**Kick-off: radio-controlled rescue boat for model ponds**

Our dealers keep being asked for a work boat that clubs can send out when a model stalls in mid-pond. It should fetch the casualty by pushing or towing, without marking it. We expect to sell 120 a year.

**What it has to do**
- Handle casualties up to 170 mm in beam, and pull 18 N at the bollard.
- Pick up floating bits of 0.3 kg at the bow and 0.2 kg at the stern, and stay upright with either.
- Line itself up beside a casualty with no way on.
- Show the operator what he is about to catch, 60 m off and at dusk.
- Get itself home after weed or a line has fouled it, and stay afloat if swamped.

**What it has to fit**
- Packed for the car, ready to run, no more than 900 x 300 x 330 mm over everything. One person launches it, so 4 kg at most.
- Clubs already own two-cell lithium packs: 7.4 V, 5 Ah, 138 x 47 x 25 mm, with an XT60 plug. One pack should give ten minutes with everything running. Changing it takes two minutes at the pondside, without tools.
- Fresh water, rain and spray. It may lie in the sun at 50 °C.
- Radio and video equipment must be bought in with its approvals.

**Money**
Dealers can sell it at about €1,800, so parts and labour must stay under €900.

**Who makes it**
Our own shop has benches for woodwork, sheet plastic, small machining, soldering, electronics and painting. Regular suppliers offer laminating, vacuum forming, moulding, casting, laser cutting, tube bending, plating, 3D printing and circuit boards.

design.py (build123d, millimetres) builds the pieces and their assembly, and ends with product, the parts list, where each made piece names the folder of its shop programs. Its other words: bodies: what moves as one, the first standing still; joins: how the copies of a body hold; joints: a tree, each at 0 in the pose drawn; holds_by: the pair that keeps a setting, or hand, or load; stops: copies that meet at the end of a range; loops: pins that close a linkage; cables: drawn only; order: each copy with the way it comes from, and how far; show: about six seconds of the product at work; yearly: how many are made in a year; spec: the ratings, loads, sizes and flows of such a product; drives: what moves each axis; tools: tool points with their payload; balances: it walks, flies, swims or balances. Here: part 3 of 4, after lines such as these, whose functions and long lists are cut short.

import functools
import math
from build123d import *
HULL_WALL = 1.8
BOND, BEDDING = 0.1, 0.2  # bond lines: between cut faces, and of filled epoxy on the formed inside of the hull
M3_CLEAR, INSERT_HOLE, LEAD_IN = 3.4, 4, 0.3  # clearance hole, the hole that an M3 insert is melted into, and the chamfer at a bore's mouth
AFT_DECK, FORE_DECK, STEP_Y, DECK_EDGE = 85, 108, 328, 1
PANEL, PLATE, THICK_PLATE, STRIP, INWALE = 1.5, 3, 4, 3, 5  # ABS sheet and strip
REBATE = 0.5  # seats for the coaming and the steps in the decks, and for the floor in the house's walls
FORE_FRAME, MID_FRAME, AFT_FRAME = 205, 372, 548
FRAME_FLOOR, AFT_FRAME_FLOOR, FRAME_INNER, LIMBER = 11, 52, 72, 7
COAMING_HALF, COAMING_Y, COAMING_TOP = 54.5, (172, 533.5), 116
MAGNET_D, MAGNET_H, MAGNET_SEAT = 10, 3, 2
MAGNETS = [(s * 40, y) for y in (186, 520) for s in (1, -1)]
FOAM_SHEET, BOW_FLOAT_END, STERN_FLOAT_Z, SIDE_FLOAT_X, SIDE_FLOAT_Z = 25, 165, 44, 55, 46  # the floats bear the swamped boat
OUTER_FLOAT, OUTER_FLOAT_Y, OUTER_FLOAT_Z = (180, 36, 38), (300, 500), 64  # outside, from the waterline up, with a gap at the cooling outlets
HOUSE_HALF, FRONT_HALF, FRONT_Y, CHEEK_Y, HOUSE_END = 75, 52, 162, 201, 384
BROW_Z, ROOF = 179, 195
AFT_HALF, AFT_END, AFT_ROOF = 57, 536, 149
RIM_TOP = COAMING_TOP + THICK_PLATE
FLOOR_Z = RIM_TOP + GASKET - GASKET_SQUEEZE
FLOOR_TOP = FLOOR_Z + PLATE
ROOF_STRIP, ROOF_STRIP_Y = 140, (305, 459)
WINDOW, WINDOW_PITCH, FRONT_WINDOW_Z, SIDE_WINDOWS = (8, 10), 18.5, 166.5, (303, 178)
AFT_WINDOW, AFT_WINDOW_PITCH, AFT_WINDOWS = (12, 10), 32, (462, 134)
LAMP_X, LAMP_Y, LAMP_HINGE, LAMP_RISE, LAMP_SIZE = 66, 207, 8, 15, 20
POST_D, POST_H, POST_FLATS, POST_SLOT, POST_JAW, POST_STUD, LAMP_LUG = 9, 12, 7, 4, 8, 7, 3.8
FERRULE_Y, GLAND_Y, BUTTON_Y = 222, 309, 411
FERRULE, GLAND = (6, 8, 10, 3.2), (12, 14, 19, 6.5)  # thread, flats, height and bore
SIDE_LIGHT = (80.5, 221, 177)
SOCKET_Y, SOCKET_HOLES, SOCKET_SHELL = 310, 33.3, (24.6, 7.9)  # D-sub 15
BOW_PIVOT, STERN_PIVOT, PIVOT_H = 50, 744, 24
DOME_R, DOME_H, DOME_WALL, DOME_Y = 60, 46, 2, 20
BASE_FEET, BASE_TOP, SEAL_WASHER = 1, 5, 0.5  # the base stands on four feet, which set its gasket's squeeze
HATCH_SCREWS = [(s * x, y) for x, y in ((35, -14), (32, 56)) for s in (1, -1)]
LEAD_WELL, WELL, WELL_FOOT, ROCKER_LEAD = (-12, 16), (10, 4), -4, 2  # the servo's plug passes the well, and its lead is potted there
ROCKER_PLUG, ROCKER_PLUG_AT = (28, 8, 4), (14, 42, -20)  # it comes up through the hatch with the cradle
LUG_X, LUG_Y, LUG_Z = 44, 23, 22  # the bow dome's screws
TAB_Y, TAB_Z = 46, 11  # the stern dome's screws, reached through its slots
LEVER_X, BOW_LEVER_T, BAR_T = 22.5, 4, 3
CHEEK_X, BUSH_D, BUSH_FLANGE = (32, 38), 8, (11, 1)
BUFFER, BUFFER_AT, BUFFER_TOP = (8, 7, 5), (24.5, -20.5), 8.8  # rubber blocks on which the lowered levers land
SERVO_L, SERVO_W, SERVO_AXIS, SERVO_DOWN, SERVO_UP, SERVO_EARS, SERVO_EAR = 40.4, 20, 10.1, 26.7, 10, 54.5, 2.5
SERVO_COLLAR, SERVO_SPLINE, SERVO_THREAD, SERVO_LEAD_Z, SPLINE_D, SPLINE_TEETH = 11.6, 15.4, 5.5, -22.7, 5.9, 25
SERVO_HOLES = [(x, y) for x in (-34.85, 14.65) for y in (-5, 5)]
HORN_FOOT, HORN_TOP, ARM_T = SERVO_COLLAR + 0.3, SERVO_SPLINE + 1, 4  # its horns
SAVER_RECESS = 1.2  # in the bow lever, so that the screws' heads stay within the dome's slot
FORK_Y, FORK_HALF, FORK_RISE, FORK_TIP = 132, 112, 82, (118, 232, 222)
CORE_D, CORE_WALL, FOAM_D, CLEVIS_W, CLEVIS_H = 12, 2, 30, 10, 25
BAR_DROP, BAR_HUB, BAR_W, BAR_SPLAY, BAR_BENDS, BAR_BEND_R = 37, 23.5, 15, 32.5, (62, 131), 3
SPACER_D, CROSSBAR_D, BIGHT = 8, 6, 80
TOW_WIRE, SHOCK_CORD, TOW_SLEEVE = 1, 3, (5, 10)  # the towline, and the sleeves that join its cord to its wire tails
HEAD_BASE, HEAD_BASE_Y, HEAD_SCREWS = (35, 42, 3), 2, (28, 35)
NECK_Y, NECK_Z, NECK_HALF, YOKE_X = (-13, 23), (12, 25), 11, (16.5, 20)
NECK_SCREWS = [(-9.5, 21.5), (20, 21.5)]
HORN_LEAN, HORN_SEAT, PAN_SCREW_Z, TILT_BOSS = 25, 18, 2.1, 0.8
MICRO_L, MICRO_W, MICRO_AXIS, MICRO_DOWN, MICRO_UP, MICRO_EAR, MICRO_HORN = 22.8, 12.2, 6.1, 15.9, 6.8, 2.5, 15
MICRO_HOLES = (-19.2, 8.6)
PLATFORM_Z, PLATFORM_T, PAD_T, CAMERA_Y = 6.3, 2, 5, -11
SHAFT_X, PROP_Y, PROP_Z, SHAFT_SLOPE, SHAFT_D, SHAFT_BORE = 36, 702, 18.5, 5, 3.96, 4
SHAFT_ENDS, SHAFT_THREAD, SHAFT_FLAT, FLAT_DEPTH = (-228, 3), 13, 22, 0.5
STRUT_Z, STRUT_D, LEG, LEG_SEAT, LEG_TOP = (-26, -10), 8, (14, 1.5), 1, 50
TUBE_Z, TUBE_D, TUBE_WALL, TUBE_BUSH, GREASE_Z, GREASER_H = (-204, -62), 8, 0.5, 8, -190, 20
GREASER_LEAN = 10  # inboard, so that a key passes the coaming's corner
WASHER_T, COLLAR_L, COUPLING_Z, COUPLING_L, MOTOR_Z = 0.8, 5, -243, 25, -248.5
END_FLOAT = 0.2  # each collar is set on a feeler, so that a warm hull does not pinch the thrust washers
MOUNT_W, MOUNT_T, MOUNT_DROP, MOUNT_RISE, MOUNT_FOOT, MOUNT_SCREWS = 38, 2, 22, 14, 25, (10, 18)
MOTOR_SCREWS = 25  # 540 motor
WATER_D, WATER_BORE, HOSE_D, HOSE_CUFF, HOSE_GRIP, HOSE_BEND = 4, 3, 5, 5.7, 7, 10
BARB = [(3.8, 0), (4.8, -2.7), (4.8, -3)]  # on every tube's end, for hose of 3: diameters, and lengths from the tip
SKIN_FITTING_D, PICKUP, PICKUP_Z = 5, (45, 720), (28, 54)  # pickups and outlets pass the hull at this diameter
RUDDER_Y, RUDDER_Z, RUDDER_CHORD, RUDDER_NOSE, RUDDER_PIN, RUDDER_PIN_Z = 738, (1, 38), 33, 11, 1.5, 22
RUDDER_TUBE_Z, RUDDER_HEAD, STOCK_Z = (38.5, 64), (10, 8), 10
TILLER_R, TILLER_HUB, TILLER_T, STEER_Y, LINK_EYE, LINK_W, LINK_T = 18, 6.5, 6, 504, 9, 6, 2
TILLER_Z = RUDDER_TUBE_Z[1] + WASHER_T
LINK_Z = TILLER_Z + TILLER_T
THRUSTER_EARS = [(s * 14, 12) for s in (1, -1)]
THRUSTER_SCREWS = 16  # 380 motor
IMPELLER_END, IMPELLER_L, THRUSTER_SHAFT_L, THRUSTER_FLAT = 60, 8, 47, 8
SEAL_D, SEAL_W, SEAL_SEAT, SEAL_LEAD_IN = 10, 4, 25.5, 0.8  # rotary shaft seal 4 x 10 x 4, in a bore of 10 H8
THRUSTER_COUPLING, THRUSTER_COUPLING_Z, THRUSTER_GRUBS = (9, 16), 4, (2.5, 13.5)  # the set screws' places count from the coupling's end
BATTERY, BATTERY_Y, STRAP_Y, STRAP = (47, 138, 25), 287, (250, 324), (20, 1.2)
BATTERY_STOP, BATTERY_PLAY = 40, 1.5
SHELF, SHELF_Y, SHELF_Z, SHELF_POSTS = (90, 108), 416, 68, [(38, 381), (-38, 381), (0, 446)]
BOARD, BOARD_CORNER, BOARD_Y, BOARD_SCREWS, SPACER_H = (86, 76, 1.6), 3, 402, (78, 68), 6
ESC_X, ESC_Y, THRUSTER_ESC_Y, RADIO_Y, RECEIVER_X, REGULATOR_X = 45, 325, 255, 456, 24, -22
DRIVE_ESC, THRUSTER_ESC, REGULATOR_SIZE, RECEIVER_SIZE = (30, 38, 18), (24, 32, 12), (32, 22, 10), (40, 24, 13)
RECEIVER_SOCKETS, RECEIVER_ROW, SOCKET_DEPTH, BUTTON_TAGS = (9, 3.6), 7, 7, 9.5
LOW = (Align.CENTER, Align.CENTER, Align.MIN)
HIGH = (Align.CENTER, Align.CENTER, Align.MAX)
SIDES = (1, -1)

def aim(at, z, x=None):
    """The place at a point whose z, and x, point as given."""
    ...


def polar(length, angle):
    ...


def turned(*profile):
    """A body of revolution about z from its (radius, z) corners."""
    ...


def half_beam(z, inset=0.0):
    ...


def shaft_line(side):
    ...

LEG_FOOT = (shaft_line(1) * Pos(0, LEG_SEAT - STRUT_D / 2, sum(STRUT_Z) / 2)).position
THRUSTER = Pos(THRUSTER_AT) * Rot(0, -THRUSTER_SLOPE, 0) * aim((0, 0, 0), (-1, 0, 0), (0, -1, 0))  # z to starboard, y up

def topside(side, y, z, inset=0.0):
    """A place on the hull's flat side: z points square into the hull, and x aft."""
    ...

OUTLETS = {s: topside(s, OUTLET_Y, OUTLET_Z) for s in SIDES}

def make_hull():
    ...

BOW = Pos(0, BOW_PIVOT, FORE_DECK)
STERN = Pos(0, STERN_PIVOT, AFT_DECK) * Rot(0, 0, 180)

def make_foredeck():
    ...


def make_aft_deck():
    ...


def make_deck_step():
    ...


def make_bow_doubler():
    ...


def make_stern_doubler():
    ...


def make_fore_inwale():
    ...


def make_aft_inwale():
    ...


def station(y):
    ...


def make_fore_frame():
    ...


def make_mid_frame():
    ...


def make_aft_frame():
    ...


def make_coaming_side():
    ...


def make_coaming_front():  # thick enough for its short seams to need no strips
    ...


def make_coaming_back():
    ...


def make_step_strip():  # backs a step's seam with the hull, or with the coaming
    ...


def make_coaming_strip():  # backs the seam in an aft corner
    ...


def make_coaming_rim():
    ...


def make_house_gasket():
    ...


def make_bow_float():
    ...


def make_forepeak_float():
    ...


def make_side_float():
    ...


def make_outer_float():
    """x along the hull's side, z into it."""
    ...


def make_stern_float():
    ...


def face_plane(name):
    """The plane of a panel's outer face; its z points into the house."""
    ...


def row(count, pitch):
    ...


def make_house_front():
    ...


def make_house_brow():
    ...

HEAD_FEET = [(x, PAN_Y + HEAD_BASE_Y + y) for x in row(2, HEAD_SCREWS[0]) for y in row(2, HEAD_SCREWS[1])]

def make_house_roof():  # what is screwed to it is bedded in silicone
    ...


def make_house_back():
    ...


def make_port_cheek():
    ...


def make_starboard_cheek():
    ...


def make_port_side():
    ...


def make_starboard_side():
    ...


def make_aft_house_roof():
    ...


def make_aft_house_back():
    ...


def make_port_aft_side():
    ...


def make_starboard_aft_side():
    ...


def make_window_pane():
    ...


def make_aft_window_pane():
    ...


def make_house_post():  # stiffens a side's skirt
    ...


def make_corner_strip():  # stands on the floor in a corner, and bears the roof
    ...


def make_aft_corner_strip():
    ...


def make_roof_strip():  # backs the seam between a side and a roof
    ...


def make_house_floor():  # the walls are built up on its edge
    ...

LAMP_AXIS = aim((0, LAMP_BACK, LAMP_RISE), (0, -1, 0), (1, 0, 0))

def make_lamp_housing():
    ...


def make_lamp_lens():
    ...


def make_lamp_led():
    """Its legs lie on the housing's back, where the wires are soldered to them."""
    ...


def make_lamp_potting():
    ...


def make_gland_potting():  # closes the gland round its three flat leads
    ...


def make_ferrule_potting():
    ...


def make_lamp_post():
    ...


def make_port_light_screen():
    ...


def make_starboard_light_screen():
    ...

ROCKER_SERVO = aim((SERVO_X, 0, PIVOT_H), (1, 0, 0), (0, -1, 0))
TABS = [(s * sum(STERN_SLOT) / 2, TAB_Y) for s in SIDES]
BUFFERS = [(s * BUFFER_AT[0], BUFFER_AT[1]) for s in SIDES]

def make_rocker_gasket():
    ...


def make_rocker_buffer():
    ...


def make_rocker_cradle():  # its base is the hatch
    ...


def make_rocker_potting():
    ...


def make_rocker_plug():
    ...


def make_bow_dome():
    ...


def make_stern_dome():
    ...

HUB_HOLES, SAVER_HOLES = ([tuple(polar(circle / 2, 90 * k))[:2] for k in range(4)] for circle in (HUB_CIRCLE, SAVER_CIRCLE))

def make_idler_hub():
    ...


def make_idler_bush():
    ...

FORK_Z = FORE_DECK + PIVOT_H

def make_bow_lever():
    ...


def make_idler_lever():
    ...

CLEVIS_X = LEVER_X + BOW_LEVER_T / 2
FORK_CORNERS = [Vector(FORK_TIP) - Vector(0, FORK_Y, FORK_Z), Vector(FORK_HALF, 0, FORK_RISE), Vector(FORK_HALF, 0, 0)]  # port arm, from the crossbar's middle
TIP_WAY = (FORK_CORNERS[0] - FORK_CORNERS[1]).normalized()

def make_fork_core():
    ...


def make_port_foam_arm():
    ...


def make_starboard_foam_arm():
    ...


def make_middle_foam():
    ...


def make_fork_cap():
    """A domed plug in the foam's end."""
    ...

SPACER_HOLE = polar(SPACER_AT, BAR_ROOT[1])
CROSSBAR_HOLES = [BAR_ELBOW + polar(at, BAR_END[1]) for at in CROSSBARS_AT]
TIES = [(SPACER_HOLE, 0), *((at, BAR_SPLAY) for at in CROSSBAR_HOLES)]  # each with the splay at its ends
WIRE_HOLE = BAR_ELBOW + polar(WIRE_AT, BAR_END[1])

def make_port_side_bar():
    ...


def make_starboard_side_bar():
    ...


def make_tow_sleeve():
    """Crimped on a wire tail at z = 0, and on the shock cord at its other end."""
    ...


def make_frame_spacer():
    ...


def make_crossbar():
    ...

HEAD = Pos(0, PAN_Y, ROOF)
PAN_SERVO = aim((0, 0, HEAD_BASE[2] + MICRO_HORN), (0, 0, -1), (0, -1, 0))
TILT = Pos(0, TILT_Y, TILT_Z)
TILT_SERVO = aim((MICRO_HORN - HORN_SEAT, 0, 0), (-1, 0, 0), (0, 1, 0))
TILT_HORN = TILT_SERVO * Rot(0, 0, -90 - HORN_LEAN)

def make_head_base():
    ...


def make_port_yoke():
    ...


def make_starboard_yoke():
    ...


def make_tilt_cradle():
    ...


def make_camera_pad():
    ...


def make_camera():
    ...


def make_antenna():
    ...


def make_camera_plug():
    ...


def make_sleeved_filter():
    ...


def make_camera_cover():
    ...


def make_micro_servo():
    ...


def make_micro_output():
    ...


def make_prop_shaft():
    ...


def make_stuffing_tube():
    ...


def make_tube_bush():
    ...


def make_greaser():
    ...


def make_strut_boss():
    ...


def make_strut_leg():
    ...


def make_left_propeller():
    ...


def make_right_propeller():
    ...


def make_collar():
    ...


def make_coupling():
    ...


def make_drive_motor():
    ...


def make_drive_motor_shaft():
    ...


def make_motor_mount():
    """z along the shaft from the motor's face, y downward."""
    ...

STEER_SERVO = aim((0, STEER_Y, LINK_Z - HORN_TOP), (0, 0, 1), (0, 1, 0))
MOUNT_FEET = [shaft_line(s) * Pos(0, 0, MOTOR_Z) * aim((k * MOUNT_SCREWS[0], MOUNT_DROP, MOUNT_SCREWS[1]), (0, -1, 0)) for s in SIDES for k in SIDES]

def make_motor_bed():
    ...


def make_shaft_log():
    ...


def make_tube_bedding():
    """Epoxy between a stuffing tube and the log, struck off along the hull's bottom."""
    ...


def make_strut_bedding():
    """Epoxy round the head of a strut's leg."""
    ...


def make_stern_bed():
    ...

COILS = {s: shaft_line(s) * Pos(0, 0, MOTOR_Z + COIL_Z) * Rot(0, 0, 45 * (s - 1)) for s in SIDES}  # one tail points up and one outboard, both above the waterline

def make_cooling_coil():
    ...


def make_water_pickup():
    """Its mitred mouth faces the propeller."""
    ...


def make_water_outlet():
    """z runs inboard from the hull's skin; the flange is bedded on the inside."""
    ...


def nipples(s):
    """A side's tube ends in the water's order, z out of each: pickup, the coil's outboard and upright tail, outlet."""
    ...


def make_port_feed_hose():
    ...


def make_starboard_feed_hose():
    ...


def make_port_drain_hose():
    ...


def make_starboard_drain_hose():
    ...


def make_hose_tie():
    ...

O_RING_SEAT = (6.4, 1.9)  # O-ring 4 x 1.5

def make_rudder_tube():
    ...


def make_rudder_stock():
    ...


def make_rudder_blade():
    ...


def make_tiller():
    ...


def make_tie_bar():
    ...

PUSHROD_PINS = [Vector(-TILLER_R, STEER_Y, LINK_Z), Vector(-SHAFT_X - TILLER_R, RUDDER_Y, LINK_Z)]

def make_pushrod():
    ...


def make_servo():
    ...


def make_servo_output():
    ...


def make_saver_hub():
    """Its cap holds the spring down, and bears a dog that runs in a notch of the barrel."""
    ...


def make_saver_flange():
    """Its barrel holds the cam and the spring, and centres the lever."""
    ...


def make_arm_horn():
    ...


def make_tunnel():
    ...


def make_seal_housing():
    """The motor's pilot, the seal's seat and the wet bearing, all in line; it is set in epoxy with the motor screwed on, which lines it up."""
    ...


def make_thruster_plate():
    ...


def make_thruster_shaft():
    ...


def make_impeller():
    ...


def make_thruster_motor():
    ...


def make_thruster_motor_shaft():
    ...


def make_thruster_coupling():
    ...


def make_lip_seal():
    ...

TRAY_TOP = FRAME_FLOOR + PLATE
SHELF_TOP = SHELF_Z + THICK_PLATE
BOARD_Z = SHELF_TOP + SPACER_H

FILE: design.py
BOARD_HOLES = [(x, y) for x in row(2, BOARD_SCREWS[0]) for y in row(2, BOARD_SCREWS[1])]


def make_battery_tray():
    port = [(40, FORE_FRAME), (40, FORE_FRAME + 12), (61, 236), (61, 350), (40, MID_FRAME - 12), (40, MID_FRAME)]
    with BuildPart() as p:
        with BuildSketch():
            Polygon(*port, *((-x, y) for x, y in port[::-1]), align=None)
            with Locations(*[(s * (BATTERY[0] / 2 + 0.8), y) for s in SIDES for y in STRAP_Y]):
                SlotOverall(STRAP[0] + 4, 3.5, rotation=90, mode=Mode.SUBTRACT)
            with Locations((0, BATTERY_Y)):
                RectangleRounded(30, 44, 8, mode=Mode.SUBTRACT)
                with GridLocations(0, BATTERY[1] - 20, 1, 2):
                    RectangleRounded(36, 18, 8, mode=Mode.SUBTRACT)
            with Locations((-ESC_X + 2, 267)):
                RectangleRounded(22, 62, 8, mode=Mode.SUBTRACT)
        extrude(amount=PLATE)
    return p.part


def make_battery_stop():
    with BuildPart() as p:
        Box(BATTERY_STOP, INWALE, INWALE)
    return p.part


def make_shelf():
    with BuildPart() as p:
        with BuildSketch():
            with Locations((0, SHELF_Y)):
                RectangleRounded(*SHELF, 4)
            with Locations(*SHELF_POSTS):
                Circle(1.7, mode=Mode.SUBTRACT)
            with Locations(*[(x, BOARD_Y + y) for x, y in BOARD_HOLES]):
                Circle(2, mode=Mode.SUBTRACT)  # M3 inserts
            with Locations((0, BOARD_Y)):
                RectangleRounded(62, 66, 8, mode=Mode.SUBTRACT)
        extrude(amount=THICK_PLATE)
    return p.part


def make_power_board():
    with BuildPart() as p:
        with BuildSketch():
            RectangleRounded(*BOARD[:2], BOARD_CORNER)
            with Locations(*BOARD_HOLES):
                Circle(1.6, mode=Mode.SUBTRACT)
        extrude(amount=BOARD[2])
    return p.part


def case(width, length, height, r=2):
    with BuildPart() as p:
        Box(width, length, height, align=LOW)
        fillet(p.edges().filter_by(Axis.Z), r)
    return p.part


def make_battery():
    return case(*BATTERY, 4)


def make_battery_strap():
    with BuildPart() as p:
        with BuildSketch(Plane.XZ):
            RectangleRounded(BATTERY[0] + 2 * STRAP[1], BATTERY[2] + PLATE + 2 * STRAP[1], STRAP[1])
            Rectangle(BATTERY[0], BATTERY[2] + PLATE, mode=Mode.SUBTRACT)
        extrude(amount=STRAP[0] / 2, both=True)
    return p.part


def controller(width, length, height):
    with BuildPart() as p:
        add(case(width, length, height))
        with Locations((0, 0, height)):
            with GridLocations(4, 0, int(width / 4) - 1, 1):
                Box(2, length - 10, 5, align=HIGH, mode=Mode.SUBTRACT)  # between the fins
    return p.part


def make_drive_controller():
    return controller(*DRIVE_ESC)


def make_thruster_controller():
    return controller(*THRUSTER_ESC)


def make_regulator():
    return case(*REGULATOR_SIZE)


def make_receiver():
    with BuildPart() as p:
        add(case(*RECEIVER_SIZE))
        with Locations(*[(x, RECEIVER_ROW, RECEIVER_SIZE[2]) for x in row(*RECEIVER_SOCKETS)]):
            Box(2.7, 7.8, SOCKET_DEPTH, align=HIGH, mode=Mode.SUBTRACT)  # keyed servo sockets
    return p.part


def make_house_socket():
    with BuildPart() as p:
        with BuildSketch():
            RectangleRounded(39, 12.5, 1.5)
            with GridLocations(SOCKET_HOLES, 0, 2, 1):
                Circle(1.55, mode=Mode.SUBTRACT)
        extrude(amount=1)
        Box(27, 10.5, 5, align=HIGH)
        with BuildSketch(Plane.XY.offset(1)):
            Trapezoid(*SOCKET_SHELL, 80)
        extrude(amount=6)
    return p.part


def make_house_plug():
    with BuildPart() as p:
        with BuildSketch(Plane.XZ.offset(-6.5)):
            Polygon((-13.5, 0), (13.5, 0), (13.5, 16), (6, 28), (-6, 28), (-13.5, 16), align=None)
        extrude(amount=13)
        with BuildSketch():
            Trapezoid(SOCKET_SHELL[0] - 0.04, SOCKET_SHELL[1] - 0.04, 80)  # its dimpled shell grips the socket's
        extrude(amount=6, mode=Mode.SUBTRACT)
    return p.part


# ---------------------------------------------------------------- standard parts

def hexagon(flats, z0, z1, bore):
    with BuildPart() as p:
        with BuildSketch(Plane.XY.offset(z0)):
            RegularPolygon(flats / 2, 6, major_radius=False)
            Circle(bore / 2, mode=Mode.SUBTRACT)
        extrude(amount=z1 - z0)
    return p.part


def screw(d, length, head_d, head_h, crown, key=0.0, point=0.12):
    """A screw with a hexagon socket, or without a key a cross recess; crown: its head's top diameter."""
    with BuildPart() as p:
        rim = 0.9 if crown > 0.8 * head_d else 0.2
        add(turned((0, -length), (d / 2 - min(point, 0.4) * d, -length), (d / 2, point * d - length), (d / 2, 0), (head_d / 2, 0), (head_d / 2, rim * head_h),
                   *([] if rim > 0.5 else [((3 * head_d + crown) / 8, 0.62 * head_h)]), (crown / 2, head_h), (0, head_h)))
        with BuildSketch(Plane.XY.offset(head_h)):
            if key:
                RegularPolygon(key / 2, 6, major_radius=False)
            else:
                Rectangle(d, d / 4)
                Rectangle(d / 4, d)
        extrude(amount=-0.55 * head_h, mode=Mode.SUBTRACT)
    return p.part


def button_screw(d, length):  # ISO 7380
    return screw(d, length, *{2.5: (4.7, 1.4, 2, 1.5), 3: (5.7, 1.65, 2.6, 2), 4: (7.6, 2.2, 3.2, 2.5)}[d])


def pan_screw(length):  # ISO 7045, M2
    return screw(2, length, 4, 1.6, 2.4)


def tapping_screw(d, length):
    return screw(d, length, 1.9 * d, 0.83 * d, 1.25 * d, point=0.8)


def set_screw(length):  # ISO 4026, M3
    with BuildPart() as p:
        add(turned((0, -length), (1.15, -length), (1.5, 0.35 - length), (1.5, 0), (0, 0)))
        with BuildSketch():
            RegularPolygon(0.75, 6, major_radius=False)
        extrude(amount=-1.2, mode=Mode.SUBTRACT)
    return p.part


def ring(bore, d, z0, z1):
    return turned((bore / 2, z0), (d / 2, z0), (d / 2, z1), (bore / 2, z1))


def make_shoulder_screw():
    with BuildPart() as p:
        add(turned((0, -4), (1.5, -4), (1.5, 0), (2, 0), (2, 2.5), (3.5, 2.5), (3.5, 5), (0, 5)))
        with BuildSketch(Plane.XY.offset(5)):
            RegularPolygon(1, 6, major_radius=False)
        extrude(amount=-1.6, mode=Mode.SUBTRACT)
    return p.part


def make_lock_nut():  # ISO 10511, M3
    with BuildPart() as p:
        add([hexagon(5.5, 0, 2.4, 3), ring(3, 5.2, 2.4, 4)])
    return p.part


def make_o_ring():
    with BuildPart() as p:
        Torus(2.75, 0.75)
    return p.part


def make_led():
    with BuildPart() as p:
        Cylinder(2.9, 1, align=LOW)
        Cylinder(2.5, 8.6, align=LOW)
        fillet(p.edges().sort_by(Axis.Z)[-1], 2.4)
        with GridLocations(2.5, 0, 2, 1):
            Box(0.5, 0.5, 4, align=HIGH)
    return p.part


def gland(thread, flats, height, bore):
    r = flats / 2
    with BuildPart() as p:
        add(turned((bore / 2, -6), (thread / 2, -6), (thread / 2, 0), (0.85 * r, 0), (0.85 * r, 0.6 * height), (0.96 * r, 0.6 * height), (0.96 * r, 0.82 * height),
                   (0.7 * r, height), (bore / 2, height)))
        add([hexagon(flats, 0, 0.24 * height, thread - 1), hexagon(flats, 0.32 * height, 0.64 * height, thread - 1)])
    return p.part


def make_button():
    with BuildPart() as p:
        add(turned((0, -30), (8.5, -30), (8.5, -16), (9.5, -16), (9.5, 0), (11, 0), (11, 1), (9, 2), (7.3, 2), (7.3, -3), (0, -3)))
        with Locations((0, 0, -30)):
            with GridLocations(BUTTON_TAGS, 0, 2, 1):
                Box(0.5, 2.8, 7, align=HIGH)
    return p.part


def make_button_cap():
    return turned((0, -0.5), (7.25, -0.5), (7.25, 2.1), (7, 2.3), (0, 2.3))


# ---------------------------------------------------------------- places

def axle(rocker, turn, x, way):
    """A place on a rocker's axis, with z along it."""
    return rocker * Pos(0, 0, PIVOT_H) * Rot(turn, 0, 0) * aim((x, 0, 0), (way, 0, 0), (0, 1, 0))


def upward(r, z):
    """A set screw's place on a shaft's flat side."""
    return aim((0, -r, z), (0, -1, 0))


ROCKERS = [(BOW, 0, BOW_LEVER_T), (STERN, BAR_DROP, BAR_T)]  # place, turn of the horn, lever's thickness
FORK = Pos(0, FORK_Y, FORK_Z)
BARS = Pos(0, STERN_PIVOT, AFT_DECK + PIVOT_H) * Rot(-BAR_DROP, 0, 0) * aim((0, 0, 0), (1, 0, 0), (0, 1, 0))
LINES_AT = [shaft_line(s) for s in SIDES]
TUBES = [shaft_line(s) * Rot(0, 0, -s * GREASER_LEAN) for s in SIDES]
RUDDERS = [Pos(s * SHAFT_X, RUDDER_Y, 0) for s in SIDES]
LAMP_POSTS = [Pos(s * LAMP_X, LAMP_Y, ROOF + LAMP_HINGE) * Rot(0, 0, 90 - 90 * s) for s in SIDES]

LAMPS = [Pos(s * (LAMP_X - (POST_SLOT - LAMP_LUG) / 2), LAMP_Y, ROOF + LAMP_HINGE) for s in SIDES]
FERRULES = [Pos(s * LAMP_X, FERRULE_Y, ROOF) for s in SIDES]
SIDE_LIGHTS = [Pos(s * SIDE_LIGHT[0], *SIDE_LIGHT[1:]) for s in SIDES]
CRADLE = HEAD * TILT
PAD = CRADLE * Pos(0, 0, PLATFORM_Z + PLATFORM_T)
CAMERA = PAD * Pos(0, CAMERA_Y, PAD_T)
CAMERA_PLUG = HEAD * Pos(23.5, -10, 41)
FILTER = HEAD * Pos(25.5, -9, 49) * Rot(-12, 32, 0)
BUTTON = Pos(0, BUTTON_Y, AFT_ROOF)
SOCKET = aim((0, SOCKET_Y, FLOOR_Z), (0, 0, -1), (1, 0, 0))
RECEIVER, REGULATOR = Pos(RECEIVER_X, RADIO_Y, SHELF_TOP), Pos(REGULATOR_X, RADIO_Y, SHELF_TOP)
COLLAR_Z = TUBE_Z[0] - 1 - END_FLOAT - WASHER_T - COLLAR_L
FLIP = Rot(180, 0, 0)
STRIP_IN = PANEL + STRIP / 2
HOSE_TIES = [at * Pos(0, 0, (BARB[-1][1] - HOSE_GRIP) / 2) for s in SIDES for at in nipples(s)]  # each behind its barb
FORK_TIPS = [FORK * aim((s * FORK_CORNERS[0].X, FORK_CORNERS[0].Y, FORK_CORNERS[0].Z), (s * TIP_WAY.X, TIP_WAY.Y, TIP_WAY.Z)) for s in SIDES]
ROCKER_HORNS = [at * ROCKER_SERVO * Rot(0, 0, turn) for at, turn, _ in ROCKERS]
TOW_EYE = LEVER_X + BAR_SPLAY + BAR_T


def bight(sag, across):
    """A point of the towline, which trails a little below the line of the frame's tips."""
    return (BARS * Pos(WIRE_HOLE + polar(sag, BAR_DROP - 10)) * Pos(0, 0, across)).position


TOW_SLEEVES = [aim(bight(22, s * (TOW_EYE - 15)), bight(BIGHT, s * (TOW_EYE - 25)) - bight(22, s * (TOW_EYE - 15))) for s in SIDES]

if __name__ == "__main__":
    fore_inwale, aft_inwale, deck_step = make_fore_inwale(), make_aft_inwale(), make_deck_step()
    coaming_side, window_pane, aft_window_pane = make_coaming_side(), make_window_pane(), make_aft_window_pane()
    house_post, lamp_post, lamp_housing = make_house_post(), make_lamp_post(), make_lamp_housing()
    lamp_lens, lamp_led = make_lamp_lens(), make_lamp_led()
    rocker_gasket, rocker_cradle, idler_bush, idler_hub = make_rocker_gasket(), make_rocker_cradle(), make_idler_bush(), make_idler_hub()
    rocker_buffer, fork_cap, crossbar, tow_sleeve = make_rocker_buffer(), make_fork_cap(), make_crossbar(), make_tow_sleeve()
    step_strip, coaming_strip = make_step_strip(), make_coaming_strip()
    side_float, outer_float, battery_stop, lock_nut = make_side_float(), make_outer_float(), make_battery_stop(), make_lock_nut()
    servo, servo_output, saver_hub, saver_flange = make_servo(), make_servo_output(), make_saver_hub(), make_saver_flange()
    micro_servo, micro_output = make_micro_servo(), make_micro_output()
    stuffing_tube, tube_bush, greaser = make_stuffing_tube(), make_tube_bush(), make_greaser()
    strut_boss, strut_leg, prop_shaft = make_strut_boss(), make_strut_leg(), make_prop_shaft()
    collar, shaft_coupling, drive_motor = make_collar(), make_coupling(), make_drive_motor()
    drive_motor_shaft, motor_mount = make_drive_motor_shaft(), make_motor_mount()
    rudder_tube, rudder_stock, rudder_blade = make_rudder_tube(), make_rudder_stock(), make_rudder_blade()
    tiller, shoulder_screw, o_ring = make_tiller(), make_shoulder_screw(), make_o_ring()
    battery_strap, drive_controller = make_battery_strap(), make_drive_controller()
    corner_strip, aft_corner_strip, roof_strip = make_corner_strip(), make_aft_corner_strip(), make_roof_strip()
    lamp_potting, ferrule_potting, rocker_potting = make_lamp_potting(), make_ferrule_potting(), make_rocker_potting()
    tube_bedding, strut_bedding, rocker_plug = make_tube_bedding(), make_strut_bedding(), make_rocker_plug()
    cooling_coil, water_pickup, water_outlet, hose_tie = make_cooling_coil(), make_water_pickup(), make_water_outlet(), make_hose_tie()
    ferrule, led = gland(*FERRULE), make_led()
    m3 = {length: button_screw(3, length) for length in (5, 6, 8, 12, 25)}
    m2 = {length: pan_screw(length) for length in (6, 8)}
    m2_5, m4, grub_3, grub_5 = button_screw(2.5, 6), button_screw(4, 6), set_screw(3), set_screw(5)
    tapping = {size: tapping_screw(*size) for size in ((2.2, 9.5), (2.2, 16), (2.9, 9.5), (3.5, 9.5))}
    m2_nut, m4_nut, ferrule_nut = hexagon(4, 0, 1.6, 2), hexagon(7, 0, 3.2, 4), hexagon(8, -PANEL - 2.5, -PANEL, 6)
    insert, washer, spacer = ring(3, INSERT_HOLE, -4, 0), ring(4.3, 8, 0, WASHER_T), ring(3.2, 6, 0, SPACER_H)
    seal_washer, wire_stop = ring(3.2, 7, 0, SEAL_WASHER), ring(TOW_WIRE + 0.1, 4.5, 0, 4)
    magnet, pin = turned((0, 0), (MAGNET_D / 2, 0), (MAGNET_D / 2, MAGNET_H), (0, MAGNET_H)), turned((0, 0), (RUDDER_PIN / 2, 0), (RUDDER_PIN / 2, 6), (0, 6))
    assembly = Compound(children=[
        Location() * make_hull(),  # Hull-1
        station(FORE_FRAME + PLATE).location * make_fore_frame(),  # Fore frame-1
        station(MID_FRAME).location * make_mid_frame(),  # Mid frame-1
        station(AFT_FRAME).location * make_aft_frame(),  # Aft frame-1
        *[Pos(s * (half_beam(FORE_DECK - PANEL - INWALE, HULL_WALL + BEDDING / 2) - INWALE / 2), FORE_FRAME, FORE_DECK - PANEL - INWALE / 2) * fore_inwale for s in SIDES],  # Fore inwale
        *[Pos(s * (half_beam(AFT_DECK - PANEL - INWALE, HULL_WALL + BEDDING / 2) - INWALE / 2), STEP_Y, AFT_DECK - PANEL - INWALE / 2) * aft_inwale for s in SIDES],  # Aft inwale
        Pos(0, 0, FORE_DECK - PANEL - PLATE) * make_bow_doubler(),  # Bow doubler-1
        Pos(0, 0, AFT_DECK - PANEL - PLATE) * make_stern_doubler(),  # Stern doubler-1
        *[rocker * Pos(x, y) * insert for rocker in (BOW, STERN) for x, y in HATCH_SCREWS],  # Insert
        Pos(0, 0, FORE_DECK - PANEL - PLATE - FOAM_SHEET) * make_bow_float(),  # Bow float-1
        Pos(0, 0, FORE_DECK - PANEL - PLATE - 2 * FOAM_SHEET) * make_forepeak_float(),  # Forepeak float-1
        *[aim((x, 0, 0), (1, 0, 0), (0, 1, 0)) * side_float for x in (SIDE_FLOAT_X, -SIDE_FLOAT_X - FOAM_SHEET)],  # Side float
        Pos(0, AFT_FRAME, STERN_FLOAT_Z) * make_stern_float(),  # Stern float-1
        *[topside(s, y, OUTER_FLOAT_Z) * outer_float for s in SIDES for y in OUTER_FLOAT_Y],  # Outer float
        Pos(0, 0, FORE_DECK - PANEL) * make_foredeck(),  # Foredeck-1
        Pos(0, 0, AFT_DECK - PANEL) * make_aft_deck(),  # Aft deck-1
        *[aim((0, STEP_Y - PANEL / 2, AFT_DECK - REBATE), (0, -s, 0), (s, 0, 0)) * deck_step for s in SIDES],  # Deck step
        *[aim((s * (COAMING_HALF - PANEL / 2), 0, 0), (1, 0, 0), (0, 1, 0)) * coaming_side for s in SIDES],  # Coaming side
        aim((0, COAMING_Y[0] + PLATE / 2, COAMING_TOP), (0, -1, 0), (1, 0, 0)) * make_coaming_front(),  # Coaming front-1
        aim((0, COAMING_Y[1] - PANEL / 2, COAMING_TOP), (0, -1, 0), (1, 0, 0)) * make_coaming_back(),  # Coaming back-1
        *[topside(s, STEP_Y - STRIP_IN, (FORE_DECK + AFT_DECK) / 2 - PANEL - BOND, HULL_WALL + BOND + STRIP / 2) * Rot(90, 0, 0) * step_strip for s in SIDES],  # Step strip
        *[Pos(s * (COAMING_HALF + STRIP / 2), STEP_Y + STRIP / 2, (FORE_DECK + AFT_DECK) / 2) * step_strip for s in SIDES],  # Step strip
        *[Pos(s * (COAMING_HALF - STRIP_IN), COAMING_Y[1] - STRIP_IN, (COAMING_TOP + AFT_DECK - REBATE) / 2) * coaming_strip for s in SIDES],  # Coaming strip
        Pos(0, 0, COAMING_TOP) * make_coaming_rim(),  # Coaming rim-1
        Pos(0, sum(COAMING_Y) / 2, RIM_TOP) * make_house_gasket(),  # House gasket-1
        *[Pos(x, y, RIM_TOP - MAGNET_SEAT + z) * magnet for z in (0, MAGNET_H) for x, y in MAGNETS],  # Magnet

        face_plane("roof").location * make_house_roof(),  # House roof-1
        face_plane("brow").location * make_house_brow(),  # House brow-1
        face_plane("front").location * make_house_front(),  # House front-1
        face_plane("back").location * make_house_back(),  # House back-1
        face_plane("port cheek").location * make_port_cheek(),  # Port cheek-1
        face_plane("starboard cheek").location * make_starboard_cheek(),  # Starboard cheek-1
        face_plane("port side").location * make_port_side(),  # Port side-1
        face_plane("starboard side").location * make_starboard_side(),  # Starboard side-1
        face_plane("aft roof").location * make_aft_house_roof(),  # Aft house roof-1
        face_plane("aft back").location * make_aft_house_back(),  # Aft house back-1
        face_plane("port aft side").location * make_port_aft_side(),  # Port aft side-1
        face_plane("starboard aft side").location * make_starboard_aft_side(),  # Starboard aft side-1
        Pos(0, 0, FLOOR_Z) * make_house_floor(),  # House floor-1
        *[Pos(s * (HOUSE_HALF - PANEL - INWALE / 2), STEP_Y + 1 + INWALE / 2, FLOOR_Z) * house_post for s in SIDES],  # House post
        *[Pos(s * (HOUSE_HALF - STRIP_IN), HOUSE_END - STRIP_IN, (FLOOR_TOP + ROOF - PANEL) / 2) * corner_strip for s in SIDES],  # Corner strip
        *[Pos(s * (AFT_HALF - STRIP_IN), y, (FLOOR_TOP + AFT_ROOF - PANEL) / 2) * aft_corner_strip for s in SIDES for y in (HOUSE_END + STRIP / 2, AFT_END - STRIP_IN)],  # Aft corner strip
        *[aim((s * (x - STRIP_IN), y, z - STRIP_IN), (0, 1, 0), (1, 0, 0)) * roof_strip for x, y, z in zip((HOUSE_HALF, AFT_HALF), ROOF_STRIP_Y, (ROOF, AFT_ROOF)) for s in SIDES],  # Roof strip
        aim((0, FRONT_Y + PANEL, FRONT_WINDOW_Z), (0, 1, 0), (1, 0, 0)) * window_pane,  # Window pane-1
        *[aim((s * (HOUSE_HALF - PANEL), *SIDE_WINDOWS), (-s, 0, 0), (0, 1, 0)) * window_pane for s in SIDES],  # Window pane
        *[aim((s * (AFT_HALF - PANEL), *AFT_WINDOWS), (-s, 0, 0), (0, 1, 0)) * aft_window_pane for s in SIDES],  # Aft window pane
        BUTTON * make_button(),  # Button-1
        BUTTON * make_button_cap(),  # Button cap-1
        BUTTON * hexagon(22, -PANEL - 3, -PANEL, 19),  # Button nut-1
        Pos(0, GLAND_Y, ROOF) * gland(*GLAND),  # Gland-1
        Pos(0, GLAND_Y, ROOF) * make_gland_potting(),  # Gland potting-1
        Pos(0, GLAND_Y, ROOF) * hexagon(15, -PANEL - 2.8, -PANEL, 12),  # Gland nut-1
        *[at * ferrule for at in FERRULES],  # Ferrule
        *[at * ferrule_nut for at in FERRULES],  # Ferrule nut
        *[at * ferrule_potting for at in FERRULES],  # Ferrule potting
        *[at * Pos(0, 0, -LAMP_HINGE) * lamp_post for at in LAMP_POSTS],  # Lamp post
        *[at * Pos(0, 0, -LAMP_HINGE - PANEL) * FLIP * m4_nut for at in LAMP_POSTS],  # Nut M4
        *[at * lamp_housing for at in LAMPS],  # Lamp housing
        *[at * LAMP_AXIS * lamp_lens for at in LAMPS],  # Lamp lens
        *[at * LAMP_AXIS * lamp_led for at in LAMPS],  # Lamp LED
        *[at * LAMP_AXIS * lamp_potting for at in LAMPS],  # Lamp potting
        *[at * aim((LAMP_LUG - POST_SLOT / 2, 0, 0), (1, 0, 0)) * m2[8] for at in LAMP_POSTS],  # Screw M2x8
        *[at * aim((-POST_FLATS / 2, 0, 0), (-1, 0, 0)) * m2_nut for at in LAMP_POSTS],  # Nut M2
        SIDE_LIGHTS[0] * make_port_light_screen(),  # Port light screen-1
        SIDE_LIGHTS[1] * make_starboard_light_screen(),  # Starboard light screen-1
        SIDE_LIGHTS[0] * led,  # Red LED-1
        SIDE_LIGHTS[1] * led,  # Green LED-1
        SOCKET * make_house_socket(),  # House socket-1
        SOCKET * Pos(0, 0, 1) * make_house_plug(),  # House plug-1
        *[Pos(x, SOCKET_Y, FLOOR_TOP) * m3[8] for x in row(2, SOCKET_HOLES)],  # Socket screw
        *[SOCKET * Pos(x, 0, 1) * Rot(0, 0, 90) * lock_nut for x in row(2, SOCKET_HOLES)],  # Socket nut

        HEAD * make_head_base(),  # Head base-1
        *[Pos(x, y, ROOF + HEAD_BASE[2]) * m2[8] for x, y in HEAD_FEET],  # Screw M2x8
        *[Pos(x, y, ROOF - PANEL) * FLIP * m2_nut for x, y in HEAD_FEET],  # Nut M2
        HEAD * PAN_SERVO * micro_servo,  # Micro servo-1
        HEAD * PAN_SERVO * micro_output,  # Micro servo output-1
        HEAD * Pos(0, 0, PAN_SCREW_Z) * FLIP * m2[6],  # Screw M2x6-1
        HEAD * make_port_yoke(),  # Port yoke-1
        HEAD * make_starboard_yoke(),  # Starboard yoke-1
        *[HEAD * aim((NECK_HALF, y, z), (1, 0, 0)) * tapping[2.2, 16] for y, z in NECK_SCREWS],  # Yoke screw
        CRADLE * TILT_SERVO * micro_servo,  # Micro servo-2
        CRADLE * TILT_HORN * micro_output,  # Micro servo output-2
        CRADLE * aim((-YOKE_X[1] - TILT_BOSS, 0, 0), (-1, 0, 0)) * m2[8],  # Screw M2x8-7
        CRADLE * make_tilt_cradle(),  # Tilt cradle-1
        *[CRADLE * TILT_SERVO * Pos(x, 0, MICRO_EAR) * tapping[2.2, 9.5] for x in MICRO_HOLES],  # Micro servo screw
        PAD * Pos(0, -8, 0) * make_camera_pad(),  # Camera pad-1
        CAMERA * make_camera(),  # Camera-1
        CAMERA * Pos(0, 5, 25) * make_antenna(),  # Antenna-1
        CAMERA_PLUG * make_camera_plug(),  # Camera plug-1
        FILTER * make_sleeved_filter(),  # Sleeved filter-1
        HEAD * make_camera_cover(),  # Camera cover-1

        *[at * rocker_gasket for at in (BOW, STERN)],  # Rocker gasket
        *[at * rocker_cradle for at in (BOW, STERN)],  # Rocker cradle
        *[at * Pos(x, y, BASE_TOP) * seal_washer for at in (BOW, STERN) for x, y in HATCH_SCREWS],  # Sealing washer
        *[at * Pos(x, y, BASE_TOP + SEAL_WASHER) * m3[12] for at in (BOW, STERN) for x, y in HATCH_SCREWS],  # Screw M3x12
        *[at * Pos(x, y, BUFFER_TOP - BUFFER[2]) * rocker_buffer for at in (BOW, STERN) for x, y in BUFFERS],  # Rocker buffer
        *[at * Pos(*LEAD_WELL) * rocker_potting for at in (BOW, STERN)],  # Rocker potting
        *[at * Pos(*ROCKER_PLUG_AT) * rocker_plug for at in (BOW, STERN)],  # Rocker plug
        *[axle(at, 0, -CHEEK_X[0], -1) * idler_bush for at in (BOW, STERN)],  # Idler bush
        *[axle(at, turn, -LEVER_X - t, -1) * idler_hub for at, turn, t in ROCKERS],  # Idler hub
        *[at * ROCKER_SERVO * servo for at in (BOW, STERN)],  # Rocker servo
        *[at * servo_output for at in ROCKER_HORNS],  # Rocker servo output
        *[at * saver_hub for at in ROCKER_HORNS],  # Saver hub
        *[at * saver_flange for at in ROCKER_HORNS],  # Saver flange
        *[at * Pos(x, y, SERVO_SPLINE + t) * m3[6] for at, t in zip(ROCKER_HORNS, (BOW_LEVER_T - SAVER_RECESS, BAR_T)) for x, y in SAVER_HOLES],  # Saver screw
        *[at * Pos(0, 0, HORN_TOP) * m3[6] for at in (BOW * ROCKER_SERVO, STERN * ROCKER_SERVO, STEER_SERVO)],  # Screw M3x6
        *[at * Pos(x, y, SERVO_EAR) * tapping[3.5, 9.5] for at in (BOW * ROCKER_SERVO, STERN * ROCKER_SERVO, STEER_SERVO) for x, y in SERVO_HOLES],  # Servo screw
        axle(BOW, 0, CLEVIS_X, 1) * make_bow_lever(),  # Bow lever-1
        axle(BOW, 0, -CLEVIS_X, 1) * make_idler_lever(),  # Idler lever-1
        *[axle(BOW, 0, -LEVER_X, 1) * Pos(*at) * m3[8] for at in HUB_HOLES],  # Screw M3x8
        *[FORK * Pos(s * CLEVIS_X, 0, 4 - CLEVIS_H / 2) * insert for s in SIDES],  # Insert
        *[FORK * Pos(s * CLEVIS_X, 0, CLEVIS_H / 2) * m3[25] for s in SIDES],  # Screw M3x25
        FORK * make_fork_core(),  # Fork core-1
        FORK * Rot(0, 90, 0) * make_middle_foam(),  # Middle foam-1
        FORK * make_port_foam_arm(),  # Port foam arm-1
        FORK * make_starboard_foam_arm(),  # Starboard foam arm-1
        *[at * fork_cap for at in FORK_TIPS],  # Fork cap
        BOW * make_bow_dome(),  # Bow dome-1
        STERN * make_stern_dome(),  # Stern dome-1
        *[BOW * aim((s * LUG_X, LUG_Y + DOME_WALL, LUG_Z), (0, 1, 0)) * tapping[2.9, 9.5] for s in SIDES],  # Tapping screw
        *[STERN * Pos(x, y, TAB_Z + DOME_WALL) * tapping[2.9, 9.5] for x, y in TABS],  # Tapping screw
        BARS * Pos(0, 0, LEVER_X) * make_port_side_bar(),  # Port side bar-1
        BARS * Pos(0, 0, -LEVER_X) * make_starboard_side_bar(),  # Starboard side bar-1
        *[axle(STERN, BAR_DROP, -LEVER_X, 1) * Pos(*at) * m3[6] for at in HUB_HOLES],  # Screw M3x6
        BARS * Pos(SPACER_HOLE) * make_frame_spacer(),  # Frame spacer-1
        *[BARS * Pos(at) * crossbar for at in CROSSBAR_HOLES],  # Crossbar
        *[BARS * aim((at.X, at.Y, s * (LEVER_X + BAR_T + out)), (0, 0, s)) * m3[8] for at, out in TIES for s in SIDES],  # Screw M3x8
        *[BARS * aim((WIRE_HOLE.X, WIRE_HOLE.Y, s * TOW_EYE), (0, 0, s)) * wire_stop for s in SIDES],  # Wire stop
        *[at * tow_sleeve for at in TOW_SLEEVES],  # Tow sleeve

        Location() * make_motor_bed(),  # Motor bed-1
        *[at * insert for at in (*MOUNT_FEET, *(Pos(x, y, SHELF_Z) for x, y in SHELF_POSTS))],  # Insert
        Location() * make_shaft_log(),  # Shaft log-1
        Location() * make_stern_bed(),  # Stern bed-1
        *[at * stuffing_tube for at in TUBES],  # Stuffing tube
        *[at * end * tube_bush for at in LINES_AT for end in (Pos(0, 0, TUBE_Z[0]), Pos(0, 0, TUBE_Z[1]) * FLIP)],  # Tube bush
        *[at * upward(TUBE_D / 2, GREASE_Z) * greaser for at in TUBES],  # Greaser
        *[at * upward(TUBE_D / 2 + GREASER_H, GREASE_Z) * m4 for at in TUBES],  # Grease plug
        *[at * Pos(0, 0, STRUT_Z[0]) * strut_boss for at in LINES_AT],  # Strut boss
        *[aim((s * SHAFT_X, LEG_FOOT.Y, LEG_FOOT.Z), (1, 0, 0), (0, 1, 0)) * strut_leg for s in SIDES],  # Strut leg
        *[at * tube_bedding for at in LINES_AT],  # Tube bedding
        *[Pos(s * SHAFT_X, LEG_FOOT.Y) * strut_bedding for s in SIDES],  # Strut bedding
        *[at * prop_shaft for at in LINES_AT],  # Prop shaft
        LINES_AT[0] * make_left_propeller(),  # Left propeller-1
        LINES_AT[1] * make_right_propeller(),  # Right propeller-1
        *[at * Pos(0, 0, STRUT_Z[1] + WASHER_T) * m4_nut for at in LINES_AT],  # Nut M4
        *[at * Pos(0, 0, z) * washer for at in LINES_AT for z in (STRUT_Z[1], COLLAR_Z + COLLAR_L)],  # Thrust washer
        *[at * Pos(0, 0, COLLAR_Z) * collar for at in LINES_AT],  # Collar
        *[at * upward(SHAFT_D / 2 - FLAT_DEPTH + 3, COLLAR_Z + COLLAR_L / 2) * grub_3 for at in LINES_AT],  # Set screw M3x3
        *[at * Pos(0, 0, COUPLING_Z) * shaft_coupling for at in LINES_AT],  # Coupling
        *[at * upward(r + 5, COUPLING_Z + z) * grub_5 for at in LINES_AT for r, z in ((3.175 / 2, 4), (SHAFT_D / 2 - FLAT_DEPTH, COUPLING_L - 4))],  # Set screw M3x5
        *[at * Pos(0, 0, MOTOR_Z) * drive_motor for at in LINES_AT],  # Drive motor
        *[at * Pos(0, 0, MOTOR_Z) * drive_motor_shaft for at in LINES_AT],  # Drive motor shaft
        *[at * Pos(0, 0, MOTOR_Z) * motor_mount for at in LINES_AT],  # Motor mount
        *[at * Pos(x, 0, MOTOR_Z + MOUNT_T) * m3[5] for at in LINES_AT for x in row(2, MOTOR_SCREWS)],  # Screw M3x5
        *[at * Pos(0, 0, MOUNT_T) * m3[6] for at in MOUNT_FEET],  # Screw M3x6

        *[at * cooling_coil for at in COILS.values()],  # Cooling coil
        *[Pos(s * PICKUP[0], PICKUP[1]) * water_pickup for s in SIDES],  # Water pickup
        *[at * water_outlet for at in OUTLETS.values()],  # Water outlet
        Location() * make_port_feed_hose(),  # Port feed hose-1
        Location() * make_port_drain_hose(),  # Port drain hose-1
        Location() * make_starboard_feed_hose(),  # Starboard feed hose-1
        Location() * make_starboard_drain_hose(),  # Starboard drain hose-1
        *[at * hose_tie for at in HOSE_TIES],  # Hose tie

        *[at * rudder_tube for at in RUDDERS],  # Rudder tube
        *[at * Pos(0, 0, RUDDER_TUBE_Z[1] - O_RING_SEAT[1] / 2) * o_ring for at in RUDDERS],  # O-ring
        *[at * Pos(0, 0, RUDDER_TUBE_Z[1]) * washer for at in RUDDERS],  # Thrust washer
        *[at * rudder_stock for at in RUDDERS],  # Rudder stock
        *[at * rudder_blade for at in RUDDERS],  # Rudder blade
        *[at * aim((-3, 0, RUDDER_PIN_Z), (1, 0, 0)) * pin for at in RUDDERS],  # Rudder pin
        *[at * Pos(0, 0, TILLER_Z) * tiller for at in RUDDERS],  # Tiller
        *[at * upward(SHAFT_D / 2 - FLAT_DEPTH + 5, TILLER_Z + TILLER_T / 2) * grub_5 for at in RUDDERS],  # Set screw M3x5
        Pos(0, RUDDER_Y + TILLER_R, LINK_Z) * make_tie_bar(),  # Tie bar-1
        aim((PUSHROD_PINS[0] + PUSHROD_PINS[1]) / 2, (0, 0, 1), PUSHROD_PINS[1] - PUSHROD_PINS[0]) * make_pushrod(),  # Pushrod-1
        *[at * shoulder_screw for at in (*(r * Pos(0, TILLER_R, LINK_Z) for r in RUDDERS), *map(Pos, PUSHROD_PINS))],  # Link screw
        STEER_SERVO * servo,  # Steering servo-1
        STEER_SERVO * servo_output,  # Steering servo output-1
        STEER_SERVO * make_arm_horn(),  # Arm horn-1

        Location() * make_tunnel(),  # Tunnel-1
        THRUSTER * make_seal_housing(),  # Seal housing-1
        THRUSTER * Pos(0, 0, SEAL_SEAT - SEAL_W) * make_lip_seal(),  # Lip seal-1
        THRUSTER * make_thruster_plate(),  # Thruster plate-1
        THRUSTER * Rot(0, 0, 90) * make_thruster_motor(),  # Thruster motor-1
        THRUSTER * make_thruster_motor_shaft(),  # Thruster motor shaft-1
        *[THRUSTER * Pos(0, y, PLATE) * m2_5 for y in row(2, THRUSTER_SCREWS)],  # Screw M2.5x6
        *[THRUSTER * Pos(x, y, PLATE) * FLIP * insert for x, y in THRUSTER_EARS],  # Insert
        *[THRUSTER * Pos(x, y) * FLIP * m3[8] for x, y in THRUSTER_EARS],  # Thruster screw

        THRUSTER * Pos(0, 0, THRUSTER_COUPLING_Z) * make_thruster_coupling(),  # Thruster coupling-1
        *[THRUSTER * upward(r + 3, THRUSTER_COUPLING_Z + z) * grub_3 for r, z in zip((1.15, SHAFT_D / 2 - FLAT_DEPTH), THRUSTER_GRUBS)],  # Set screw M3x3
        THRUSTER * Pos(0, 0, IMPELLER_END - THRUSTER_SHAFT_L) * make_thruster_shaft(),  # Thruster shaft-1
        THRUSTER * Pos(0, 0, IMPELLER_END - IMPELLER_L / 2) * make_impeller(),  # Impeller-1

        Pos(0, 0, FRAME_FLOOR) * make_battery_tray(),  # Battery tray-1
        *[Pos(0, y, TRAY_TOP + INWALE / 2) * battery_stop for y in (BATTERY_Y + dy for dy in row(2, BATTERY[1] + 2 * BATTERY_PLAY + INWALE))],  # Battery stop
        Pos(0, BATTERY_Y, TRAY_TOP) * make_battery(),  # Battery-1
        *[Pos(0, y, FRAME_FLOOR + (BATTERY[2] + PLATE) / 2) * battery_strap for y in STRAP_Y],  # Battery strap
        *[Pos(s * ESC_X, ESC_Y, TRAY_TOP) * drive_controller for s in SIDES],  # Drive controller
        Pos(ESC_X, THRUSTER_ESC_Y, TRAY_TOP) * make_thruster_controller(),  # Thruster controller-1
        Pos(0, 0, SHELF_Z) * make_shelf(),  # Shelf-1
        *[Pos(x, y, SHELF_TOP) * m3[8] for x, y in SHELF_POSTS],  # Screw M3x8
        *[Pos(x, BOARD_Y + y, SHELF_TOP) * insert for x, y in BOARD_HOLES],  # Insert
        *[Pos(x, BOARD_Y + y, SHELF_TOP) * spacer for x, y in BOARD_HOLES],  # Board spacer
        Pos(0, BOARD_Y, BOARD_Z) * make_power_board(),  # Power board-1
        *[Pos(x, BOARD_Y + y, BOARD_Z + BOARD[2]) * m3[12] for x, y in BOARD_HOLES],  # Screw M3x12
        RECEIVER * make_receiver(),  # Receiver-1
        REGULATOR * make_regulator(),  # Regulator-1
    ])


# ---------------------------------------------------------------- product

GREY, SILVER, BLACK, WHITE = "#8e919c paint", "#cfd3da paint", "black plastic", "white plastic"
ROCKER_SERVO_NAME = "hobby servo standard 65 g, digital, 270 deg, 3.2 N m, waterproof, metal gears, 7.4 V, 4 A stalled"
SAVER_NAME = "servo saver for 25T spline, sprung cam, gives way at 0.9 N m by 25 deg each way, flange 30 with four M3"
STEERING_SERVO_NAME = "hobby servo standard 40 g, plastic gears, 0.29 N m, with 25T arm"
MICRO_SERVO_NAME = "micro servo 9 g, SG90 size, plastic gears, 0.15 N m, with single arm"
DRIVE_MOTOR_NAME = "small brushed DC motor 540, 7.2 V, 8000 rpm under load, with suppressor capacitors"
THRUSTER_MOTOR_NAME = "small brushed DC motor 380, 7.2 V, 10000 rpm under load, with suppressor capacitors"
BUTTON_NAME = "stainless push button 19 mm, latching, flush head, IP67, 5 A, with nut"
GLAND_NAME = "nickel-plated cable gland M12 x 1.5, bore 6.5, with lock nut"
FERRULE_NAME = "nickel-plated cable gland M6 x 1, bore 3.2, with lock nut"
CAMERA_NAME = "FPV camera with 5.8 GHz 25 mW transmitter and cloverleaf antenna, 5 V 1 W"
BOLLARD_PULL = 18  # newtons, from both propellers
FOAM_NAME = "closed-cell foam tube 30 x 12, cut to length"
HOSE_NAME = "silicone hose 3 x 5, cut to length"
POTTING_NAME = "clear polyurethane potting resin, two-part"
BEDDING_NAME = "filled epoxy resin, two-part"


def made(material, finish, *names):
    return {name: {"folder": name.lower().replace(" ", "_"), "material": material, "finish": finish} for name in names}


def bought(name, material, finish, grams, *threads, **more):
    return {"bought": name, "material": material, "finish": finish, "grams": grams, **({"threads": list(threads)} if threads else {}), **more}


def thread(d, start, end, male=False, pitch=None):
    return {"male": male, "d": d, "pitch": pitch or {2: 0.4, 2.5: 0.45, 3: 0.5, 4: 0.7, 6: 1}[d], "from": list(start), "to": list(end)}


def standard(finish, names):
    return {name: {"bought": size, "finish": finish} for name, size in names.items()}


def copies(name, first, last=None):
    return [f"{name}-{k}" for k in range(first, (last or first) + 1)]


def one(*names):
    return [name if name[-1].isdigit() and "-" in name[-3:] else f"{name}-1" for name in names]


def joined(how, first, *others):
    return [[*one(first), other, how] for other in one(*others)]


def put(names, way=None, travel=None, **more):
    if isinstance(names, str):
        names = [names] if names[0] == "@" else one(names)
    return {"put": names, **({} if way is None else {"from": list(way), "travel": travel}), **more}


def group(name, *steps):
    return {"group": name, "steps": list(steps)}


def point(place, *at):
    return [round(c, 3) for c in (place * Pos(*at)).position]


def hinge(name, on, moves, at, axis, turn=None, **more):
    return {"name": name, "type": "hinge", "on": on, "moves": moves, "at": list(at), "axis": list(axis), **({"range": turn} if turn else {}), **more}


UP, DOWN, PORT, STARBOARD, AFT, FORWARD = (Vector(v) for v in ((0, 0, 1), (0, 0, -1), (1, 0, 0), (-1, 0, 0), (0, 1, 0), (0, -1, 0)))
SHAFT_WAY = AFT.rotate(Axis.X, -SHAFT_SLOPE)
SHAFT_UP = UP.rotate(Axis.X, -SHAFT_SLOPE)
PROPELLERS = ["Left propeller-1", "Right propeller-1"]
HOSES = [[f"{side} feed hose-1", f"{side} drain hose-1"] for side in ("Port", "Starboard")]


def shaft_line_steps(n):
    """The port (1) or starboard (2) line: tube and strut hang loose on the shaft until it is coupled to the motor and spins freely; then they are bedded."""
    a, b, lean = 2 * n - 1, 2 * n, Plane(TUBES[n - 1] * upward(0, 0)).z_dir
    return [
        group(f"tube {n}", put(f"Stuffing tube-{n}"), put(f"Tube bush-{a}", -SHAFT_WAY, 12), put(f"Tube bush-{b}", SHAFT_WAY, 12), put(f"Greaser-{n}", lean, 10),
              put(f"Grease plug-{n}", lean, 10)),
        put(f"@tube {n}", path=[-SHAFT_WAY * 100, UP * 120]),
        group(f"strut {n}", put(f"Strut boss-{n}"), put(f"Strut leg-{n}", UP, 10)),
        put(f"@strut {n}", DOWN, 60),
        group(f"shaft {n}", put(f"Prop shaft-{n}"), put(f"Nut M4-{n + 2}", SHAFT_WAY, 20), put(PROPELLERS[n - 1], SHAFT_WAY, 15),
              put(f"Thrust washer-{a}", -SHAFT_WAY, 225)),
        put(f"@shaft {n}", SHAFT_WAY, 330),
        put(f"Thrust washer-{b}", path=[-SHAFT_WAY * 28, UP * 100]), put(f"Collar-{n}", path=[-SHAFT_WAY * 28, UP * 100]), put(f"Set screw M3x3-{n}", SHAFT_UP, 100),
        group(f"motor {n}", put([f"Drive motor-{n}", f"Drive motor shaft-{n}"]), put(f"Cooling coil-{n}", SHAFT_WAY, 50),
              put(f"Motor mount-{n}", SHAFT_WAY, 20), put(copies("Screw M3x5", a, b), SHAFT_WAY, 30),
              put(f"Coupling-{n}", SHAFT_WAY, 30), put(f"Set screw M3x5-{a}", SHAFT_UP, 20)),
        put(f"@motor {n}", path=[-SHAFT_WAY * 11, UP * 120]),
        put(copies("Screw M3x6", 7 + a, 7 + b), SHAFT_UP, 100), put(f"Set screw M3x5-{b}", SHAFT_UP, 100),
        put([f"Tube bedding-{n}", f"Strut bedding-{n}"], in_place="poured"),
        put(HOSES[n - 1], in_place="threaded"), put(copies("Hose tie", 4 * n - 3, 4 * n), in_place="tied")]


def rudder_steps(n):
    return [
        put(f"Rudder tube-{n}", UP, 60), put(f"O-ring-{n}", UP, 30),
        group(f"rudder {n}", put(f"Rudder blade-{n}"), put(f"Rudder stock-{n}", UP, 35), put(f"Rudder pin-{n}", PORT, 10)),
        put(f"@rudder {n}", DOWN, 80), put(f"Thrust washer-{n + 4}", UP, 30), put(f"Tiller-{n}", UP, 30),
        put(f"Set screw M3x5-{n + 4}", path=[FORWARD * 12, UP * 30])]


def rocker_steps(n, name, drive, driven, idler, idler_screws):
    """A rocker on the bench; drive: the way to its driven lever."""
    return [
        group(f"{name} idler", put(f"Idler hub-{n}"), put(idler, drive, 10), put(idler_screws, drive, 15)),
        group(name, put(f"Rocker cradle-{n}"), put(copies("Rocker buffer", 2 * n - 1, 2 * n), UP, 10),
              put(f"Idler bush-{n}", path=[drive * 10, UP * 30]), put(f"@{name} idler", path=[drive * 10, UP * 60]),
              put([f"Rocker servo-{n}", f"Rocker servo output-{n}"], UP, 40), put(copies("Servo screw", 4 * n - 3, 4 * n), drive, 60),
              put([f"Saver hub-{n}", f"Saver flange-{n}"], path=[drive * 4, UP * 60]), put(f"Screw M3x6-{n}", drive, 40),
              put(f"Rocker potting-{n}", in_place="poured"),
              put(driven, path=[drive * 11, UP * 60]), put(copies("Saver screw", 4 * n - 3, 4 * n), drive, 40)),
        put(f"Rocker gasket-{n}", UP, 20), put(f"Rocker plug-{n}", UP, 40), put(f"@{name}", UP, 60),
        put(copies("Sealing washer", 4 * n - 3, 4 * n), UP, 50), put(copies("Screw M3x12", 4 * n - 3, 4 * n), UP, 50)]


def lamp_steps(n, out):
    return [
        put(f"Ferrule-{n}", UP, 15), put(f"Ferrule nut-{n}", DOWN, 15),
        group(f"lamp {n}", put(f"Lamp housing-{n}"), put(f"Lamp lens-{n}", FORWARD, 15), put(f"Lamp LED-{n}", AFT, 15),
              put(f"Lamp potting-{n}", in_place="poured"), put(f"Lamp post-{n}", DOWN, 15), put(f"Screw M2x8-{n}", out, 20), put(f"Nut M2-{n}", -out, 10)),
        put(f"@lamp {n}", UP, 20), put(f"Nut M4-{n}", DOWN, 15), put(f"Ferrule potting-{n}", in_place="poured")]


def outward(name):
    return -face_plane(name).z_dir
